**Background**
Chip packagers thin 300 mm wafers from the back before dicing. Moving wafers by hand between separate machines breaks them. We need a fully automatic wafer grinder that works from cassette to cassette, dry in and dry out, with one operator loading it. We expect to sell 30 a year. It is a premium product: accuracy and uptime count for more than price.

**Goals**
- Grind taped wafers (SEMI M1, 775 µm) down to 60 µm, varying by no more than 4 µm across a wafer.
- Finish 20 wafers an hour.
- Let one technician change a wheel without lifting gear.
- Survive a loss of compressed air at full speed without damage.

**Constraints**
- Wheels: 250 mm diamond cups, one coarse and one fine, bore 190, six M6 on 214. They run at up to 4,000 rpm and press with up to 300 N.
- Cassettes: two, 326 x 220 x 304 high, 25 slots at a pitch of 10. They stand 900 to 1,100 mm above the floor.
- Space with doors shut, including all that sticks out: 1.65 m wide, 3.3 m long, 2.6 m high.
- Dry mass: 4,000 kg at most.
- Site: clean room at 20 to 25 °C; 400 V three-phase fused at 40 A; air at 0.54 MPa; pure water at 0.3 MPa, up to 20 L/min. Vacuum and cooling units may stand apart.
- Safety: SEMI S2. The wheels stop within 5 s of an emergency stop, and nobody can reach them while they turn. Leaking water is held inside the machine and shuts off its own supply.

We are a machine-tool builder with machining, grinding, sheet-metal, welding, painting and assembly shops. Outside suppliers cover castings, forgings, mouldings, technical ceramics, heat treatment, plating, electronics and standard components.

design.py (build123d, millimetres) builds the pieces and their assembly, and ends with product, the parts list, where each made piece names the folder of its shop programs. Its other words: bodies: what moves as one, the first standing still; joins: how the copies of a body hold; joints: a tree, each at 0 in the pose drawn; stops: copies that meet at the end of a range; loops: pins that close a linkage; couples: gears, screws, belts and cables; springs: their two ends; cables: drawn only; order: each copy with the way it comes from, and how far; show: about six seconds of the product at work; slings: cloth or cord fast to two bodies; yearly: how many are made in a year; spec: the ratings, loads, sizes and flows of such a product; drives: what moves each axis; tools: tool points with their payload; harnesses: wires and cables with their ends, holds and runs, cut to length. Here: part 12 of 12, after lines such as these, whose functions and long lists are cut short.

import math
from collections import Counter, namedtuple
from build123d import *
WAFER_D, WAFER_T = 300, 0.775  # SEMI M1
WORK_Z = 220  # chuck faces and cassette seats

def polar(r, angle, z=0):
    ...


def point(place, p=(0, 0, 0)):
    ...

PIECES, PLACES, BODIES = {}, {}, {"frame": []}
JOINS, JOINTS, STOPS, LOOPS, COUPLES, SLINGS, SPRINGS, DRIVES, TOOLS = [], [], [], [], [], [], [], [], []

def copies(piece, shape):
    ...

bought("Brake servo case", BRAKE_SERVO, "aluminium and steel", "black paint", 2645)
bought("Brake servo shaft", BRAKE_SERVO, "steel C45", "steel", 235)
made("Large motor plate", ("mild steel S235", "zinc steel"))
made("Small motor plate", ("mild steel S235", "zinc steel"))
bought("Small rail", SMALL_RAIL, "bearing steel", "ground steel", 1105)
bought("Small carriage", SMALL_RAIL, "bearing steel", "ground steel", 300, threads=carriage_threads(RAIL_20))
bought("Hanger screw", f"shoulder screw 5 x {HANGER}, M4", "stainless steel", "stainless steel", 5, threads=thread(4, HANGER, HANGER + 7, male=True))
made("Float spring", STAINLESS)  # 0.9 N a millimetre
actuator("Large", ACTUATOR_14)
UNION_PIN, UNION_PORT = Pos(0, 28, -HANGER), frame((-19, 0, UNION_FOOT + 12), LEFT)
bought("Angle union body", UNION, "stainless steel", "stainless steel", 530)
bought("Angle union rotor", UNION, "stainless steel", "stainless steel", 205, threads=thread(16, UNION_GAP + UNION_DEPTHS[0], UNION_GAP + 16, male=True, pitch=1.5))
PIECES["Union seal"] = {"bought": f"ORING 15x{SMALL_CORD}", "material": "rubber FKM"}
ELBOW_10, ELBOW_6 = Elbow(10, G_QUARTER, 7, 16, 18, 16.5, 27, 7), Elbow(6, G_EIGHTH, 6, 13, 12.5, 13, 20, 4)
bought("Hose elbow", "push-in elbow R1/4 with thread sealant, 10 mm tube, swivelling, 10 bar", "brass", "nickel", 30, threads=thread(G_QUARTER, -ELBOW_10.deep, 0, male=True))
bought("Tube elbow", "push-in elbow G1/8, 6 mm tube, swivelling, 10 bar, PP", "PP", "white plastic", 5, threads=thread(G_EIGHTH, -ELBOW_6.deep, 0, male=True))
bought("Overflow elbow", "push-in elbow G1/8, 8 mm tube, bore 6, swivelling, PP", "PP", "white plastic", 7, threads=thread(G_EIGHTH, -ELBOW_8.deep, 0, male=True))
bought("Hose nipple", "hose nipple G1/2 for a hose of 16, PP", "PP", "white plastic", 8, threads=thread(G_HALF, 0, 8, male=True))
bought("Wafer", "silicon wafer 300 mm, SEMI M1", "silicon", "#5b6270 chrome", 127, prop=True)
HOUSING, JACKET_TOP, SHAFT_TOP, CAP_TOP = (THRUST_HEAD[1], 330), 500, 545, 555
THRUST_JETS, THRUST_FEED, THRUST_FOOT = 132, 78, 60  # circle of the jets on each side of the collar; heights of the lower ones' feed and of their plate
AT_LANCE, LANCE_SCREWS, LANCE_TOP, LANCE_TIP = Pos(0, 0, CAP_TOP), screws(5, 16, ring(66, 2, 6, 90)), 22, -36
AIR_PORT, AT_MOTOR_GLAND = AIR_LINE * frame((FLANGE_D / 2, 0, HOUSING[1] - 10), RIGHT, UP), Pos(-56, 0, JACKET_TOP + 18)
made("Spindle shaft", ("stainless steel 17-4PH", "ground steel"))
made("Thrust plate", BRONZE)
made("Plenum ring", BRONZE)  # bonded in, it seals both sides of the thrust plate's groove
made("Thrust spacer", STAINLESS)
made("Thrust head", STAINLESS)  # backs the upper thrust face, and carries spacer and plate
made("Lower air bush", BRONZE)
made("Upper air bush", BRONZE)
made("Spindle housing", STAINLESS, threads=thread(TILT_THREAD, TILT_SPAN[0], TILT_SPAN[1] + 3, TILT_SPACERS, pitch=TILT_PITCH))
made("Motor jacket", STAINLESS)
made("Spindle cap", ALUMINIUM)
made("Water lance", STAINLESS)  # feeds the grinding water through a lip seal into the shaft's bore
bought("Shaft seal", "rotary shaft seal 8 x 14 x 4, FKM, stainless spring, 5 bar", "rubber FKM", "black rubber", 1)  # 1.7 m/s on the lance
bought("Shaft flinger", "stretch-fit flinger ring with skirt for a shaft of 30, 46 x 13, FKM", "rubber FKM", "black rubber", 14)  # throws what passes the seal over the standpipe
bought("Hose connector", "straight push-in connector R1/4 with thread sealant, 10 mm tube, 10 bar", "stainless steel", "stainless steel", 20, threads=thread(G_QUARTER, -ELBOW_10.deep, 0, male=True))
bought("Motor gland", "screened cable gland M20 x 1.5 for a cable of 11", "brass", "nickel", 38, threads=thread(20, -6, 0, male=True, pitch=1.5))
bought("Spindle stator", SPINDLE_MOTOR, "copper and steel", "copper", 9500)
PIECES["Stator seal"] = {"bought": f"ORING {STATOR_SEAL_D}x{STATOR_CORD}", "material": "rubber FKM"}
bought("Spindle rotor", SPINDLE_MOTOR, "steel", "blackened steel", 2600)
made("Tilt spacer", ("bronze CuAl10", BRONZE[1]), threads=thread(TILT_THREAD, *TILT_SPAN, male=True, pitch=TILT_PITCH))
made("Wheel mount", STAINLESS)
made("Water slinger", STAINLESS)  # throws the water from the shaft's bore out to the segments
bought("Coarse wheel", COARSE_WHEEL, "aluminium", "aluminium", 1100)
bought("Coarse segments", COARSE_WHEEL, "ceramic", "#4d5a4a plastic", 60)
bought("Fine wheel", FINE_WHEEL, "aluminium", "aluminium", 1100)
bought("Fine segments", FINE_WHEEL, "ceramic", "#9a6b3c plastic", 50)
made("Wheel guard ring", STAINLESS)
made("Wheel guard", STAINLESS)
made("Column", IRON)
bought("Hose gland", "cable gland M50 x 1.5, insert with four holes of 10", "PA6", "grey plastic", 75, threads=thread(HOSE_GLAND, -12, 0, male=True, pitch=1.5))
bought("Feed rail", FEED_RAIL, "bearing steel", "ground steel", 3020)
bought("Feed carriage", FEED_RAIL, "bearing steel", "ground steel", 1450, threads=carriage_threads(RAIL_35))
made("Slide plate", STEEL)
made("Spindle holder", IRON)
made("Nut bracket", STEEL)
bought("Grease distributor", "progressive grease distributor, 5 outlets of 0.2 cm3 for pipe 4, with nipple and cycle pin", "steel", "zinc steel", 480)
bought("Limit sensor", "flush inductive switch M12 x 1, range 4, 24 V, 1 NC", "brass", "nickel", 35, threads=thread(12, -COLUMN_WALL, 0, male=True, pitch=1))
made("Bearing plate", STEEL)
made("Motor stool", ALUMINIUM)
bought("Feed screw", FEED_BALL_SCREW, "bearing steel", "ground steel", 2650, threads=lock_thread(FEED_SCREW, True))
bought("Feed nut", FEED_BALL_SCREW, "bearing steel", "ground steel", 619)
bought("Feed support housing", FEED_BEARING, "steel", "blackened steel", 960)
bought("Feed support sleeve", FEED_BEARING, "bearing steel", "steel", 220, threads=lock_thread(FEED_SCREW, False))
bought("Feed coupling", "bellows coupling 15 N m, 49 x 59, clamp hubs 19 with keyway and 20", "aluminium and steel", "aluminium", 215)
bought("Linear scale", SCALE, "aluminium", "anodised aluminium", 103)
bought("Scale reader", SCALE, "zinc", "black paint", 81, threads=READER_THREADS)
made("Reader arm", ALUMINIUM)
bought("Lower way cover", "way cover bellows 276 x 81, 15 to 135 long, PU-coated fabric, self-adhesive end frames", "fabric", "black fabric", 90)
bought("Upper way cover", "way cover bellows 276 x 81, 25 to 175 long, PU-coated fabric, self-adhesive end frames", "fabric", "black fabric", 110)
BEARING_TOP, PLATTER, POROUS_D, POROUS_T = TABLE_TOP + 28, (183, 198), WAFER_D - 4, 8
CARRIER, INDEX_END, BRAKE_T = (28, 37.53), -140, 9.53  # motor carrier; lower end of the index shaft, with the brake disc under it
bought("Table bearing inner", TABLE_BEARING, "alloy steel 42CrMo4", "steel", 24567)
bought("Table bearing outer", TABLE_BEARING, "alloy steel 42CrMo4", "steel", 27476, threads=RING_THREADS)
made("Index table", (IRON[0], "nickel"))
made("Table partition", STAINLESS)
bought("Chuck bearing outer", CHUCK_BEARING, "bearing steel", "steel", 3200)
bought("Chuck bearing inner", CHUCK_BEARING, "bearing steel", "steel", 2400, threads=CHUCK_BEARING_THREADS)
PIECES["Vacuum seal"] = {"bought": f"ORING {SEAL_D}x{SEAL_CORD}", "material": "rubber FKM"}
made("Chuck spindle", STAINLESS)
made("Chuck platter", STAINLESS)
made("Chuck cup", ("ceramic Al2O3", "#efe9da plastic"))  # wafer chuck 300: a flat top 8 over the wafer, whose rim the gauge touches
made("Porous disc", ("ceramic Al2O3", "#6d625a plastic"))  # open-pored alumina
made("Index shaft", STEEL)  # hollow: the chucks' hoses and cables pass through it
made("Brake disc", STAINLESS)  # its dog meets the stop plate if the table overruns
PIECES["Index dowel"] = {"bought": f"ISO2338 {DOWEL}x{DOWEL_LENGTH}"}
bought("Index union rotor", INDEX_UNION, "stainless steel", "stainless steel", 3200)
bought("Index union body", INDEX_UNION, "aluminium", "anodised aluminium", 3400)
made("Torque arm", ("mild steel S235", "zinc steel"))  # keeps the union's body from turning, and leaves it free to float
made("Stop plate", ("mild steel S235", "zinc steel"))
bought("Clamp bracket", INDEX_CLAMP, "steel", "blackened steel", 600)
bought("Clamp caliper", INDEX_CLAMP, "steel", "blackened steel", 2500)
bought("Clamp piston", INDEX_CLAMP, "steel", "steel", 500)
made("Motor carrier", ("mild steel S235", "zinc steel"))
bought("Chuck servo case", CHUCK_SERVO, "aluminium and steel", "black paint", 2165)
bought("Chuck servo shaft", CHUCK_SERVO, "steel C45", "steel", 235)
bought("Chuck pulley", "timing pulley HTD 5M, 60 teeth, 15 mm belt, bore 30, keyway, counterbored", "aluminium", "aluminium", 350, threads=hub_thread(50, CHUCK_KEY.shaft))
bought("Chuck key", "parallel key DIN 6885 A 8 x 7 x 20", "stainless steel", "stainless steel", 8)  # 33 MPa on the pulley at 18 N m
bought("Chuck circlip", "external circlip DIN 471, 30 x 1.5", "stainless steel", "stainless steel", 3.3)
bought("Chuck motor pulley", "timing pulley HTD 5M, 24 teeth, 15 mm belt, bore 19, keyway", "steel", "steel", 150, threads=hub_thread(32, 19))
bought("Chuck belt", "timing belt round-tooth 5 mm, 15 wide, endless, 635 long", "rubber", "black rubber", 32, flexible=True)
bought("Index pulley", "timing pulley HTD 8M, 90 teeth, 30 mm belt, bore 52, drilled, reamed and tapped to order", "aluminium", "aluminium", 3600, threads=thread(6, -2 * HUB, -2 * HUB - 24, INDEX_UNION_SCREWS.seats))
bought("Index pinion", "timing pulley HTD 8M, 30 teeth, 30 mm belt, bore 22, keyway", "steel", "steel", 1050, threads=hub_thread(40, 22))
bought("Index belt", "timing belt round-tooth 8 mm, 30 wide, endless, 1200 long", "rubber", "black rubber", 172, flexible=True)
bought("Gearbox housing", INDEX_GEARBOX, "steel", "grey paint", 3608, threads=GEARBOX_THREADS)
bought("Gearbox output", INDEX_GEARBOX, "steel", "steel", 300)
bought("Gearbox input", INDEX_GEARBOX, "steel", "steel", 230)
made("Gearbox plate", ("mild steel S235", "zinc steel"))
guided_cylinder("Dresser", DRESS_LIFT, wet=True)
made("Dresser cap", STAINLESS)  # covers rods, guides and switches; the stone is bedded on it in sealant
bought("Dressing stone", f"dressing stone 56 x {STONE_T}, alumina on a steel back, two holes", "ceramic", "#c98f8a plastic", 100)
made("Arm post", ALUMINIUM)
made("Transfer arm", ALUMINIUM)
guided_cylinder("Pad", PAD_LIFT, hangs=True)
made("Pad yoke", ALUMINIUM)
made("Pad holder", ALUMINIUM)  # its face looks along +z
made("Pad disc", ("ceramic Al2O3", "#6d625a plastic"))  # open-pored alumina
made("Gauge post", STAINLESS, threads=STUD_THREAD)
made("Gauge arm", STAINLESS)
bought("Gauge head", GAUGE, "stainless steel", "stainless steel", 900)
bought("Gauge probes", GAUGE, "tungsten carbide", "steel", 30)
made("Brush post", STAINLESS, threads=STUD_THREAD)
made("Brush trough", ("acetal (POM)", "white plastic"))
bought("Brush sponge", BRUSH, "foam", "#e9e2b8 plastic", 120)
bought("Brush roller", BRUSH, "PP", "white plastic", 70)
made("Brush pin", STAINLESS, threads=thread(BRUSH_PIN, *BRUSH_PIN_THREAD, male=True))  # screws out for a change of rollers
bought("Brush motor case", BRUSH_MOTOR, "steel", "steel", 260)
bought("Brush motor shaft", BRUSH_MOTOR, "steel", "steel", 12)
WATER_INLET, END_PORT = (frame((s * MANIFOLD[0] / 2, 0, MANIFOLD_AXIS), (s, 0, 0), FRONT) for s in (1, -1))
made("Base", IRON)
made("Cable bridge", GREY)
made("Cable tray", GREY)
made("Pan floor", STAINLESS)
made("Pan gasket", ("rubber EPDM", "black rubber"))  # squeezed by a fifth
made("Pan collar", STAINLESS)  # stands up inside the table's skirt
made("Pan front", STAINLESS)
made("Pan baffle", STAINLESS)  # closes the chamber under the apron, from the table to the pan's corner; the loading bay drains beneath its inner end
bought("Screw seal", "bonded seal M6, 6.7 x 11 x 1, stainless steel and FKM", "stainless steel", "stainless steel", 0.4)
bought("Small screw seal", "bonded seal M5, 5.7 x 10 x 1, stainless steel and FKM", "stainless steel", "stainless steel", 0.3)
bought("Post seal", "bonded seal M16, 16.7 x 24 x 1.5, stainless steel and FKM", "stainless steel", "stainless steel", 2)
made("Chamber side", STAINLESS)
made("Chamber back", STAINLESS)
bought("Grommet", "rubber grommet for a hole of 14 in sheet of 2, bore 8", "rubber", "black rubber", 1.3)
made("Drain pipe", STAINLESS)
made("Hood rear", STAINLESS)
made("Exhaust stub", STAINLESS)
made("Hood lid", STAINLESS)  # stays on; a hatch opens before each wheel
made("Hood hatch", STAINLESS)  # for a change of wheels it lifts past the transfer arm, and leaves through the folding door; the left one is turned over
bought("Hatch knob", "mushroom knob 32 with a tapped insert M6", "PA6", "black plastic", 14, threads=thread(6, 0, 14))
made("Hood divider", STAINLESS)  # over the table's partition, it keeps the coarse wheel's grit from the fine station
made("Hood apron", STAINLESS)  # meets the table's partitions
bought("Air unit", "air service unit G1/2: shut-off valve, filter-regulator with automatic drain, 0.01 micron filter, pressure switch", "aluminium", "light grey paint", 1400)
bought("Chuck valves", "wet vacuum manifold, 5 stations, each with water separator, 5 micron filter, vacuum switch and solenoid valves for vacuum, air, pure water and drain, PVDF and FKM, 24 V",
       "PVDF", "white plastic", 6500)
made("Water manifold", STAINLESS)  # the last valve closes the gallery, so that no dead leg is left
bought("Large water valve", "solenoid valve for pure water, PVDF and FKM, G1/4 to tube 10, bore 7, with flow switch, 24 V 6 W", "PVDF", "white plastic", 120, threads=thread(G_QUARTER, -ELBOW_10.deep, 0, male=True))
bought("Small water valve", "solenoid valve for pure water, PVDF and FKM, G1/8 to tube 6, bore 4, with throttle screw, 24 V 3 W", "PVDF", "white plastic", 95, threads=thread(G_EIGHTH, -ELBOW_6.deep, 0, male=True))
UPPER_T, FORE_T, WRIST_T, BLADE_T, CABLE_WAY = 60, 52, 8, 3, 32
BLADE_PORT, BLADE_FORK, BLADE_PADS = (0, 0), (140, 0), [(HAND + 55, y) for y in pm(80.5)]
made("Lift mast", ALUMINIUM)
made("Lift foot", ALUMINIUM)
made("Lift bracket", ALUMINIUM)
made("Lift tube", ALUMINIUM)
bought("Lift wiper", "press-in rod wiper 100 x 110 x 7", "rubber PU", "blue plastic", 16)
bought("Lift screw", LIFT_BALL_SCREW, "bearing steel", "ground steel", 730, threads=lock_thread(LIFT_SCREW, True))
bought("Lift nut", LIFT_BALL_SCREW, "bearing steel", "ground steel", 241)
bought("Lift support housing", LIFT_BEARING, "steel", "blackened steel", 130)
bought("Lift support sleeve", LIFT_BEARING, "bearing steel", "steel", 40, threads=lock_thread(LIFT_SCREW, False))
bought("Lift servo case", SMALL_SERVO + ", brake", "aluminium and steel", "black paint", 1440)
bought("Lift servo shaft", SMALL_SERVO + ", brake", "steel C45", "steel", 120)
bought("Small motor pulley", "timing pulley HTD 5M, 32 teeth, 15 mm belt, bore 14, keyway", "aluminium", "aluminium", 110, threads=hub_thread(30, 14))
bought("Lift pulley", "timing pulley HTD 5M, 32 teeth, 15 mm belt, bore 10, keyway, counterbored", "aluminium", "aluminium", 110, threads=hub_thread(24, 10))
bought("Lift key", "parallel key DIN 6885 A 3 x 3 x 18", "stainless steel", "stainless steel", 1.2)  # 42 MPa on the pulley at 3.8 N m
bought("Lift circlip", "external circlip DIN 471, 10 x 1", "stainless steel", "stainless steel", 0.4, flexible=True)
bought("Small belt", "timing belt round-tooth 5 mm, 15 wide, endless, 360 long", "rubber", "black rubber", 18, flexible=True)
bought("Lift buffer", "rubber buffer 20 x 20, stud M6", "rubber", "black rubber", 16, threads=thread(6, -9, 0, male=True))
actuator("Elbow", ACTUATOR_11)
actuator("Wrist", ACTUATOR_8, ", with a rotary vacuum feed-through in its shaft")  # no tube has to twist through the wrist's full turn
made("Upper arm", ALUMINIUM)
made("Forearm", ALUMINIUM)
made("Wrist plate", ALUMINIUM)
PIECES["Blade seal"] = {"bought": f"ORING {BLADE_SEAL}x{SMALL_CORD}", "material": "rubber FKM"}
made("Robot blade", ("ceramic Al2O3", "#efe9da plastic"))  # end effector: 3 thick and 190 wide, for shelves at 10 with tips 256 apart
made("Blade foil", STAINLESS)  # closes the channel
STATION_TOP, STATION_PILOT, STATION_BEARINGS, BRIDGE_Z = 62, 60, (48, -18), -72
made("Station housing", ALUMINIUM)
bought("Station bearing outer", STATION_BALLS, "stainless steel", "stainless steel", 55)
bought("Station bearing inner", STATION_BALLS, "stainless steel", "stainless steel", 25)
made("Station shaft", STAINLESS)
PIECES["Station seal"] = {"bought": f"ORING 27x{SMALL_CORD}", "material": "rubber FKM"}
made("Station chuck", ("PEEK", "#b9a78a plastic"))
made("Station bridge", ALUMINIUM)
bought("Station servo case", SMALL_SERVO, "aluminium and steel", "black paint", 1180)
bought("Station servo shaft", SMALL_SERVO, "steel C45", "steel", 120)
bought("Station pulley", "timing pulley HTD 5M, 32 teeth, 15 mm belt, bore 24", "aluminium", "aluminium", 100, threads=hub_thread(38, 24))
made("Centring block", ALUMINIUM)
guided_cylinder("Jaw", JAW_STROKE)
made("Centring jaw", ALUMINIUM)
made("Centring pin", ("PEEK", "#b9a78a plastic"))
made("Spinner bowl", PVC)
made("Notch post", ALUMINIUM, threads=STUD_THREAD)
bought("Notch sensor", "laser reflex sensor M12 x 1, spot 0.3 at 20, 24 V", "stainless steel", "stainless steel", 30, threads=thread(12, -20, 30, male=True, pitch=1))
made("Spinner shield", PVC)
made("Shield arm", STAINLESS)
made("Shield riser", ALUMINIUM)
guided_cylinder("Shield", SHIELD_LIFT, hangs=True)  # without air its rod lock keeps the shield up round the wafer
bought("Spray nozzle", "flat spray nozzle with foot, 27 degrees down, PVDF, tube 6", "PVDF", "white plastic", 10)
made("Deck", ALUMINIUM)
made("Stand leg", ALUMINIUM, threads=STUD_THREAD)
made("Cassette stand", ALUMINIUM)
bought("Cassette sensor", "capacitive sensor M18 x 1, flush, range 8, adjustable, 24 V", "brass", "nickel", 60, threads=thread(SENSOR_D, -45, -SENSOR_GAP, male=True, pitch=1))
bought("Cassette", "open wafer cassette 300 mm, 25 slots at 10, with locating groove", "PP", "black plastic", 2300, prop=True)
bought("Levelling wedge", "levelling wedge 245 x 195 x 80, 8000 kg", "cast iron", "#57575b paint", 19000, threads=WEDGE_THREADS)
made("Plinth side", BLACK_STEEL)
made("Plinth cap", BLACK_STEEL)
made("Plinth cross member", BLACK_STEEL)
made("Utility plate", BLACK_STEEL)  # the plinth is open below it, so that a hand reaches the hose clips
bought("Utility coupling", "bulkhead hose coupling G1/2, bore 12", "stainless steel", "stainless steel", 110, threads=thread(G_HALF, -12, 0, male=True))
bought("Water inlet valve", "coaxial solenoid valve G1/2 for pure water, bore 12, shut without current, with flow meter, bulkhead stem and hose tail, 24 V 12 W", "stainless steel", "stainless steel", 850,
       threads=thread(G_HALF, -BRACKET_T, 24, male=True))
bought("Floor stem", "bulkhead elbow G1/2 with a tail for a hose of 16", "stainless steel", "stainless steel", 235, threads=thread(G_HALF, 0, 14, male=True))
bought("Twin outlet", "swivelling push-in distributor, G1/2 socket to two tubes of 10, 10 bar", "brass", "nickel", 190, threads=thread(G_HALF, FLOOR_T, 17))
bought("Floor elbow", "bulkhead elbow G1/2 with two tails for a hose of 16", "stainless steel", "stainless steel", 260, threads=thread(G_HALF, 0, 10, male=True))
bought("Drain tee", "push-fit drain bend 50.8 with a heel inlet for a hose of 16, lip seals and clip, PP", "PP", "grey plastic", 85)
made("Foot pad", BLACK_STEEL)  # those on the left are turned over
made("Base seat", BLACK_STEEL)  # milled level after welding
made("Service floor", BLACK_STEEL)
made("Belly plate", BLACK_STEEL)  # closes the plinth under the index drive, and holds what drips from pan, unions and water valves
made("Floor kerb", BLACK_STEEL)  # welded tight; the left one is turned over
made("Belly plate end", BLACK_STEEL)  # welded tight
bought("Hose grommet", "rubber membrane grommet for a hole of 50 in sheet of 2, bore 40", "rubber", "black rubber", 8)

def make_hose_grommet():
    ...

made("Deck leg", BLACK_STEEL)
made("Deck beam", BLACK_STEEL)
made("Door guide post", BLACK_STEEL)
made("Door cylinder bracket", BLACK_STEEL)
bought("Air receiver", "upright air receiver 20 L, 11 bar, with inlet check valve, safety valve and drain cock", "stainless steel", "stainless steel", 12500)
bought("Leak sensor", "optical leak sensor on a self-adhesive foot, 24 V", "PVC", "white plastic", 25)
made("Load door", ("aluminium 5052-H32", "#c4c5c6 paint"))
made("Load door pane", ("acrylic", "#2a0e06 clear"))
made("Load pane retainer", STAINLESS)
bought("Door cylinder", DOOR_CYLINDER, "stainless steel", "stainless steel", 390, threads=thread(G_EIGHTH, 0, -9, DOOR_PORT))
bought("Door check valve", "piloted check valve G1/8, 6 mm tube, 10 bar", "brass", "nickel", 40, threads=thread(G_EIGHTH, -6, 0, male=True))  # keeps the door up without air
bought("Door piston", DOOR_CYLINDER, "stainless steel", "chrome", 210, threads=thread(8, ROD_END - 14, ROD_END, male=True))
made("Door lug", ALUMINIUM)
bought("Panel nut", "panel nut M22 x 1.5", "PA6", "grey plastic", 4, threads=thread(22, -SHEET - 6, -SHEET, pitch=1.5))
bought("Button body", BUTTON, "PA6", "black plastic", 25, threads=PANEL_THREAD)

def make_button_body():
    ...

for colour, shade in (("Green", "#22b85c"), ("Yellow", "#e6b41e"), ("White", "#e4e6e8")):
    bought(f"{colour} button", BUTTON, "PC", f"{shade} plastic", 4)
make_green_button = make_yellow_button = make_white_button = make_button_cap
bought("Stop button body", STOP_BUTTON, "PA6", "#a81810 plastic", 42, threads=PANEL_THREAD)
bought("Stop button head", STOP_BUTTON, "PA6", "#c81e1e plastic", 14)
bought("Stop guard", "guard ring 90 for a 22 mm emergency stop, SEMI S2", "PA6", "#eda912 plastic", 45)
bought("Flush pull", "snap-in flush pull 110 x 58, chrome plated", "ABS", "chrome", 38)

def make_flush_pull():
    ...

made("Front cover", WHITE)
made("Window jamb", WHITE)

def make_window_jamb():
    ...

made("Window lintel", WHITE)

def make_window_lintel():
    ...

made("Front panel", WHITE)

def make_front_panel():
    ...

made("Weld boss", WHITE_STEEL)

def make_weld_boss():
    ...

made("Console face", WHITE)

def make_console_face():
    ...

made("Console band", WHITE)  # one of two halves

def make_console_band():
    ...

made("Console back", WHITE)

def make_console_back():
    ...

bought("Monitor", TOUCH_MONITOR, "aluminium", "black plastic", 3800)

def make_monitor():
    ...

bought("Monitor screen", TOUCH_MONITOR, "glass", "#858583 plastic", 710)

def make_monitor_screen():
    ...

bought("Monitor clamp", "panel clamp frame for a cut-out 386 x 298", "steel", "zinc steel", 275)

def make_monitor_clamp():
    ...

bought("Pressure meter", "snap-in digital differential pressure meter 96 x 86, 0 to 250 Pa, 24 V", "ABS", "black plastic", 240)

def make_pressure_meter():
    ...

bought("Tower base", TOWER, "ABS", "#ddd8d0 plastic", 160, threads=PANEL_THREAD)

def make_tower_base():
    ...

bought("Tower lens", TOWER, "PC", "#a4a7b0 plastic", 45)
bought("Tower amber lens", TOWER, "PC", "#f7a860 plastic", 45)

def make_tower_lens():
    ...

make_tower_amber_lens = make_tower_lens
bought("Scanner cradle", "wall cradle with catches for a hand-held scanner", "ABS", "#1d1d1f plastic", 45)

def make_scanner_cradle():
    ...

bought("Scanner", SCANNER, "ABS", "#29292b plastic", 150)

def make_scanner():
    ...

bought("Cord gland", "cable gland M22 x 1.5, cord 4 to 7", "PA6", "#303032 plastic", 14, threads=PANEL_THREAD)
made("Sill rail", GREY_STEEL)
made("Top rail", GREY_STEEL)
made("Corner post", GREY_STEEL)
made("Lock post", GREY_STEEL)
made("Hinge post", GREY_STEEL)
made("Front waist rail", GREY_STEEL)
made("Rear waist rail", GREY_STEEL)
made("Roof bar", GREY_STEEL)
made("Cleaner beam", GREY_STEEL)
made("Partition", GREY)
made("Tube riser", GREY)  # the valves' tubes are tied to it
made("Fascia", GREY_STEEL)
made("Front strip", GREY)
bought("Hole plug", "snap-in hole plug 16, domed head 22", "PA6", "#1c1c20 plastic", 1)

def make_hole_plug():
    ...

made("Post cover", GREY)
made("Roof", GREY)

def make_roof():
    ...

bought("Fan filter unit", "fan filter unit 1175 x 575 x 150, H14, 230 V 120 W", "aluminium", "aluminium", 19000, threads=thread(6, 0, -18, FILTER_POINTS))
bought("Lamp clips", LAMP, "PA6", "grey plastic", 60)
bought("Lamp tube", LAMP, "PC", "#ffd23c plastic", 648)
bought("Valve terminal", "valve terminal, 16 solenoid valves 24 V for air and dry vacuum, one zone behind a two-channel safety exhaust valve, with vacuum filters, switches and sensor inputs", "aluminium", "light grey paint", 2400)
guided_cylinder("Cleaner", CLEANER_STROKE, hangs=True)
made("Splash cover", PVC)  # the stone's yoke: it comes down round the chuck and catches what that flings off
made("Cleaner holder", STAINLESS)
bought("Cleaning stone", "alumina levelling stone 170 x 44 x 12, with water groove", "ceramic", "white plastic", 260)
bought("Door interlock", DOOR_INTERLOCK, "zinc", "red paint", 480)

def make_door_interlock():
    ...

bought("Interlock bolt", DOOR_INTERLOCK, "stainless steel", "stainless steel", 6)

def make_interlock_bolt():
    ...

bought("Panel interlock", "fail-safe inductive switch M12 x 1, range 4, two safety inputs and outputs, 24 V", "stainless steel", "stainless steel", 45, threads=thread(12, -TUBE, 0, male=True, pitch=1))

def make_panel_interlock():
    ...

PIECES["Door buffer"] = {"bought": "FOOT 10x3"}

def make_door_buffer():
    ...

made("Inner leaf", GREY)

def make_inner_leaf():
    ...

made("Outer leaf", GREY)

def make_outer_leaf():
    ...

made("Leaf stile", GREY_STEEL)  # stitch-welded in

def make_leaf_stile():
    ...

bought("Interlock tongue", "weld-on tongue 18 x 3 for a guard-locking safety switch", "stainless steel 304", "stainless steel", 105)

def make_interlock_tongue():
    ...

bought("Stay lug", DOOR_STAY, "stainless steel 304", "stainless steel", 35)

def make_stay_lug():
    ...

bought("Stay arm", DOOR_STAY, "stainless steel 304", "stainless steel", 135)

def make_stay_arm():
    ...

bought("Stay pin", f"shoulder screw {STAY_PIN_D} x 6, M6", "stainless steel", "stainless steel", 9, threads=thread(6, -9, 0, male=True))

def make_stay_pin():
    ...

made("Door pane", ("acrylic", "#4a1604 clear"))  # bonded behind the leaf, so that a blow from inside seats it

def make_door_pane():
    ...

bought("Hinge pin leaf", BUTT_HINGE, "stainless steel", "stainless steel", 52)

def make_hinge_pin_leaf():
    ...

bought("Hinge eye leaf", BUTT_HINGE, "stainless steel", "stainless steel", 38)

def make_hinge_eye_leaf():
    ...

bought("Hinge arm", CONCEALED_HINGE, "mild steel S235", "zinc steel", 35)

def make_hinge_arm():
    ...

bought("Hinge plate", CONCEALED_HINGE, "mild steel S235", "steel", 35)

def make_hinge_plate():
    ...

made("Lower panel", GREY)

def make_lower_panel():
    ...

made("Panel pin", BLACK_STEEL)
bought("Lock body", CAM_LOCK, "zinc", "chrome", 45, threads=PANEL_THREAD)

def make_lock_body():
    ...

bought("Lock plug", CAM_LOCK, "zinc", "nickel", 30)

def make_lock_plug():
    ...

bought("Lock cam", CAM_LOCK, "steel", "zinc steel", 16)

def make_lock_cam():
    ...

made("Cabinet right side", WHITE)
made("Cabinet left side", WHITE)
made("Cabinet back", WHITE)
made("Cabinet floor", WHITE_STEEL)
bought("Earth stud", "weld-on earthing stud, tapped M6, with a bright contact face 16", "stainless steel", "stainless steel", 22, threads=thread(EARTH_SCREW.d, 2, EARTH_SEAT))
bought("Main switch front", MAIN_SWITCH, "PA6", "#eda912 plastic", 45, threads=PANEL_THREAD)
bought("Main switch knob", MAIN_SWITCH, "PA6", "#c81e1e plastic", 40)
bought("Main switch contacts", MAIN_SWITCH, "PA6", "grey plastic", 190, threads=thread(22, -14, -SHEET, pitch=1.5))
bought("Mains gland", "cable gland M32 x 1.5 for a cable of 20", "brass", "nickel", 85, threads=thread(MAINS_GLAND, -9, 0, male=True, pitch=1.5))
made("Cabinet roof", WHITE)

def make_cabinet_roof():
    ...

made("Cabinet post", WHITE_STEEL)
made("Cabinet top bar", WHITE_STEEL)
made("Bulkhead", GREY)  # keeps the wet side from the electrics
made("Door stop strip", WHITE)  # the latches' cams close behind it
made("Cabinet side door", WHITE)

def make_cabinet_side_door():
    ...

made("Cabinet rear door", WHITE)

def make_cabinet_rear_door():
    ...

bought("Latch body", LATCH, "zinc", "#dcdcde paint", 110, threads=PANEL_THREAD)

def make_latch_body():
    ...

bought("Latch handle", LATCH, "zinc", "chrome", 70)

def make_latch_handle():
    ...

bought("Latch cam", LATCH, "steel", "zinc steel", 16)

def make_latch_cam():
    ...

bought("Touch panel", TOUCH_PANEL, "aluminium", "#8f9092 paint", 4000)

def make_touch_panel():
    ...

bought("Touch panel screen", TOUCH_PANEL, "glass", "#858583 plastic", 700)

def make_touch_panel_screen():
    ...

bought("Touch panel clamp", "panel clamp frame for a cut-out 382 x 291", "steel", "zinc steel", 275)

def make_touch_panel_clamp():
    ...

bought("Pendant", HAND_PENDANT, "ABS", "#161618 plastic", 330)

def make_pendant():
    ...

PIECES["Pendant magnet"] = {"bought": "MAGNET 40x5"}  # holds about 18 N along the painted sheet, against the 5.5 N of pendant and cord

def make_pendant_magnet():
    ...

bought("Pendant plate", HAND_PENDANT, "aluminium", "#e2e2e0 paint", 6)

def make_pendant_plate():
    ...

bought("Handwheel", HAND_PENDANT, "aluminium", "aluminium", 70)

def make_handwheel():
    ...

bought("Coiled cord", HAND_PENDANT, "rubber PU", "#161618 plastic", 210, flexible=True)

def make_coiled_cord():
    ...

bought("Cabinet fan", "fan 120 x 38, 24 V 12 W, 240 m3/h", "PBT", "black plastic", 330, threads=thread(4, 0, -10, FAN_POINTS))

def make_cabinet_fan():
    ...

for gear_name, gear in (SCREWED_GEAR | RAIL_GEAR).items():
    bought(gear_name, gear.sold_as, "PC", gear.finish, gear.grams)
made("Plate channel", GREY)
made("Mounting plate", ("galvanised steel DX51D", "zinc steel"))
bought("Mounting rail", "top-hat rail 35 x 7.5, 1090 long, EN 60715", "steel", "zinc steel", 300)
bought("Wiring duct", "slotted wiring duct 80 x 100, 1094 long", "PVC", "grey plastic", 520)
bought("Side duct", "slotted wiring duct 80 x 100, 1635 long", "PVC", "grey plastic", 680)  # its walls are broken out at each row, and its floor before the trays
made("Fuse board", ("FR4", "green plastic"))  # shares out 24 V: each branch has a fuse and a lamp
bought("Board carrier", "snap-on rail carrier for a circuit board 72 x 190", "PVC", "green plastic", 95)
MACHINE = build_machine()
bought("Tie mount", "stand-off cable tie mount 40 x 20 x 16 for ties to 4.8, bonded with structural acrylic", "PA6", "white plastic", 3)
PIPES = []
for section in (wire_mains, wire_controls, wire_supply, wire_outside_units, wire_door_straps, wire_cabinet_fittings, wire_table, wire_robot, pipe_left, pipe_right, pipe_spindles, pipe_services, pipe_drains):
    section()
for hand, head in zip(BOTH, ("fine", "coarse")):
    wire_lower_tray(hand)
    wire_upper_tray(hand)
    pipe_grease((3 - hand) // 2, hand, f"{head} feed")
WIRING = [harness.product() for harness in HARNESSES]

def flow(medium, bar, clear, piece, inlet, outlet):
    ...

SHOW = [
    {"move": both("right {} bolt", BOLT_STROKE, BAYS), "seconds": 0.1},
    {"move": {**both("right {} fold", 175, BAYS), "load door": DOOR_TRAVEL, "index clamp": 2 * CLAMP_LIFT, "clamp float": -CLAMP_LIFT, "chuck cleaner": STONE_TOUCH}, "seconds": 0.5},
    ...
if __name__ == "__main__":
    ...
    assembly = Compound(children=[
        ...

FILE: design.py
        *copies("Window jamb", make_window_jamb()),  # Window jamb
        *copies("Window lintel", make_window_lintel()),  # Window lintel
        *copies("Weld boss", make_weld_boss()),  # Weld boss
        *copies("Front panel", make_front_panel()),  # Front panel
        *copies("Console face", make_console_face()),  # Console face
        *copies("Console band", make_console_band()),  # Console band
        *copies("Console back", make_console_back()),  # Console back
        *copies("Monitor", make_monitor()),  # Monitor
        *copies("Monitor screen", make_monitor_screen()),  # Monitor screen
        *copies("Monitor clamp", make_monitor_clamp()),  # Monitor clamp
        *copies("Hose grommet", make_hose_grommet()),  # Hose grommet
        *copies("Pressure meter", make_pressure_meter()),  # Pressure meter
        *copies("Button body", make_button_body()),  # Button body
        *copies("Green button", make_green_button()),  # Green button
        *copies("Yellow button", make_yellow_button()),  # Yellow button
        *copies("White button", make_white_button()),  # White button
        *copies("Tower base", make_tower_base()),  # Tower base
        *copies("Tower lens", make_tower_lens()),  # Tower lens
        *copies("Tower amber lens", make_tower_amber_lens()),  # Tower amber lens
        *copies("Scanner cradle", make_scanner_cradle()),  # Scanner cradle
        *copies("Scanner", make_scanner()),  # Scanner
        *copies("Hole plug", make_hole_plug()),  # Hole plug
        *copies("Panel interlock", make_panel_interlock()),  # Panel interlock
        *copies("Lower panel", make_lower_panel()),  # Lower panel
        *copies("Flush pull", make_flush_pull()),  # Flush pull
        *copies("Lock body", make_lock_body()),  # Lock body
        *copies("Lock plug", make_lock_plug()),  # Lock plug
        *copies("Lock cam", make_lock_cam()),  # Lock cam
        *copies("Door interlock", make_door_interlock()),  # Door interlock
        *copies("Interlock bolt", make_interlock_bolt()),  # Interlock bolt
        *copies("Door buffer", make_door_buffer()),  # Door buffer
        *copies("Inner leaf", make_inner_leaf()),  # Inner leaf
        *copies("Outer leaf", make_outer_leaf()),  # Outer leaf
        *copies("Leaf stile", make_leaf_stile()),  # Leaf stile
        *copies("Interlock tongue", make_interlock_tongue()),  # Interlock tongue
        *copies("Hinge arm", make_hinge_arm()),  # Hinge arm
        *copies("Hinge plate", make_hinge_plate()),  # Hinge plate
        *copies("Stay lug", make_stay_lug()),  # Stay lug
        *copies("Stay arm", make_stay_arm()),  # Stay arm
        *copies("Door pane", make_door_pane()),  # Door pane
        *copies("Hinge pin leaf", make_hinge_pin_leaf()),  # Hinge pin leaf
        *copies("Hinge eye leaf", make_hinge_eye_leaf()),  # Hinge eye leaf
        *copies("Stay pin", make_stay_pin()),  # Stay pin
        *copies("Cabinet side door", make_cabinet_side_door()),  # Cabinet side door
        *copies("Latch body", make_latch_body()),  # Latch body
        *copies("Latch handle", make_latch_handle()),  # Latch handle
        *copies("Touch panel", make_touch_panel()),  # Touch panel
        *copies("Touch panel screen", make_touch_panel_screen()),  # Touch panel screen
        *copies("Touch panel clamp", make_touch_panel_clamp()),  # Touch panel clamp
        *copies("Latch cam", make_latch_cam()),  # Latch cam
        *copies("Cabinet rear door", make_cabinet_rear_door()),  # Cabinet rear door
        *copies("Pendant magnet", make_pendant_magnet()),  # Pendant magnet
        *copies("Pendant", make_pendant()),  # Pendant
        *copies("Handwheel", make_handwheel()),  # Handwheel
        *copies("Pendant plate", make_pendant_plate()),  # Pendant plate
        *copies("Coiled cord", make_coiled_cord()),  # Coiled cord
        *copies("Cabinet roof", make_cabinet_roof()),  # Cabinet roof
        *copies("Cabinet fan", make_cabinet_fan()),  # Cabinet fan
        *copies("Roof", make_roof()),  # Roof
    ])

product = {
    "name": "Fully automatic wafer grinder",
    "yearly": 30,
    "pieces": PIECES, "bodies": BODIES, "joins": JOINS, "joints": JOINTS, "stops": STOPS, "loops": LOOPS, "couples": COUPLES, "slings": SLINGS, "springs": SPRINGS, "drives": DRIVES, "tools": TOOLS,
    "harnesses": WIRING, "cables": PIPES, "order": MACHINE.steps, "show": SHOW,
    "spec": {
        "grams": 3600000,
        "volts": 400, "watts": 17000, "rpm": 4000, "wafer": WAFER_D, "bar": 5.4, "range_c": [20, 25],
        "mates": [["Chuck cup-1", "wafer chuck 300"], ["Cassette-1", "wafer slots 300"], ["Wafer-1", "wafer 300"], ["Fan filter unit-1", "FFU"]],
        "wetted": ["Chuck cup-1", "Porous disc-1", "Chuck platter-1", "Wheel mount-1", "Water slinger-1", "Pan floor-1", "Spinner bowl-1", "Spinner shield-1", "Station chuck-2", "Brush trough-1", "Water manifold-1"],
        "meets": ["DI water"],
        "flows": [flow("water", 3, 3, "Spindle shaft", (0, 0, CAP_TOP + LANCE_TOP + 15), (78, 0, 23.5)),
                  flow("air", 5.4, 3, "Spindle shaft", point(AIR_PORT, (0, 0, -10)), (THRUST_JETS / 2, 0, THRUST_FEED)),
                  flow("vacuum", 0.8, 0.8, "Robot blade", (*BLADE_PORT, 5), (*BLADE_PADS[0], WRIST_T + 2)),
                  flow("vacuum", 0.8, 4, "Station shaft", (0, 0, BRIDGE_Z - 60), (0, 0, WORK_Z - 3)),
                  flow("water", 3, 6, "Water manifold", point(WATER_INLET, (0, 0, 25)), point(END_PORT, (ELBOW_10.reach - 4, 0, ELBOW_10.axis))),
                  flow("water", 2, 3, "Chuck spindle", point(Pos(0, 0, CARRIER[0]) * UNION_PORT, (0, 0, 4)), polar(136, 0, WORK_Z - POROUS_T - 1.5))]},
}
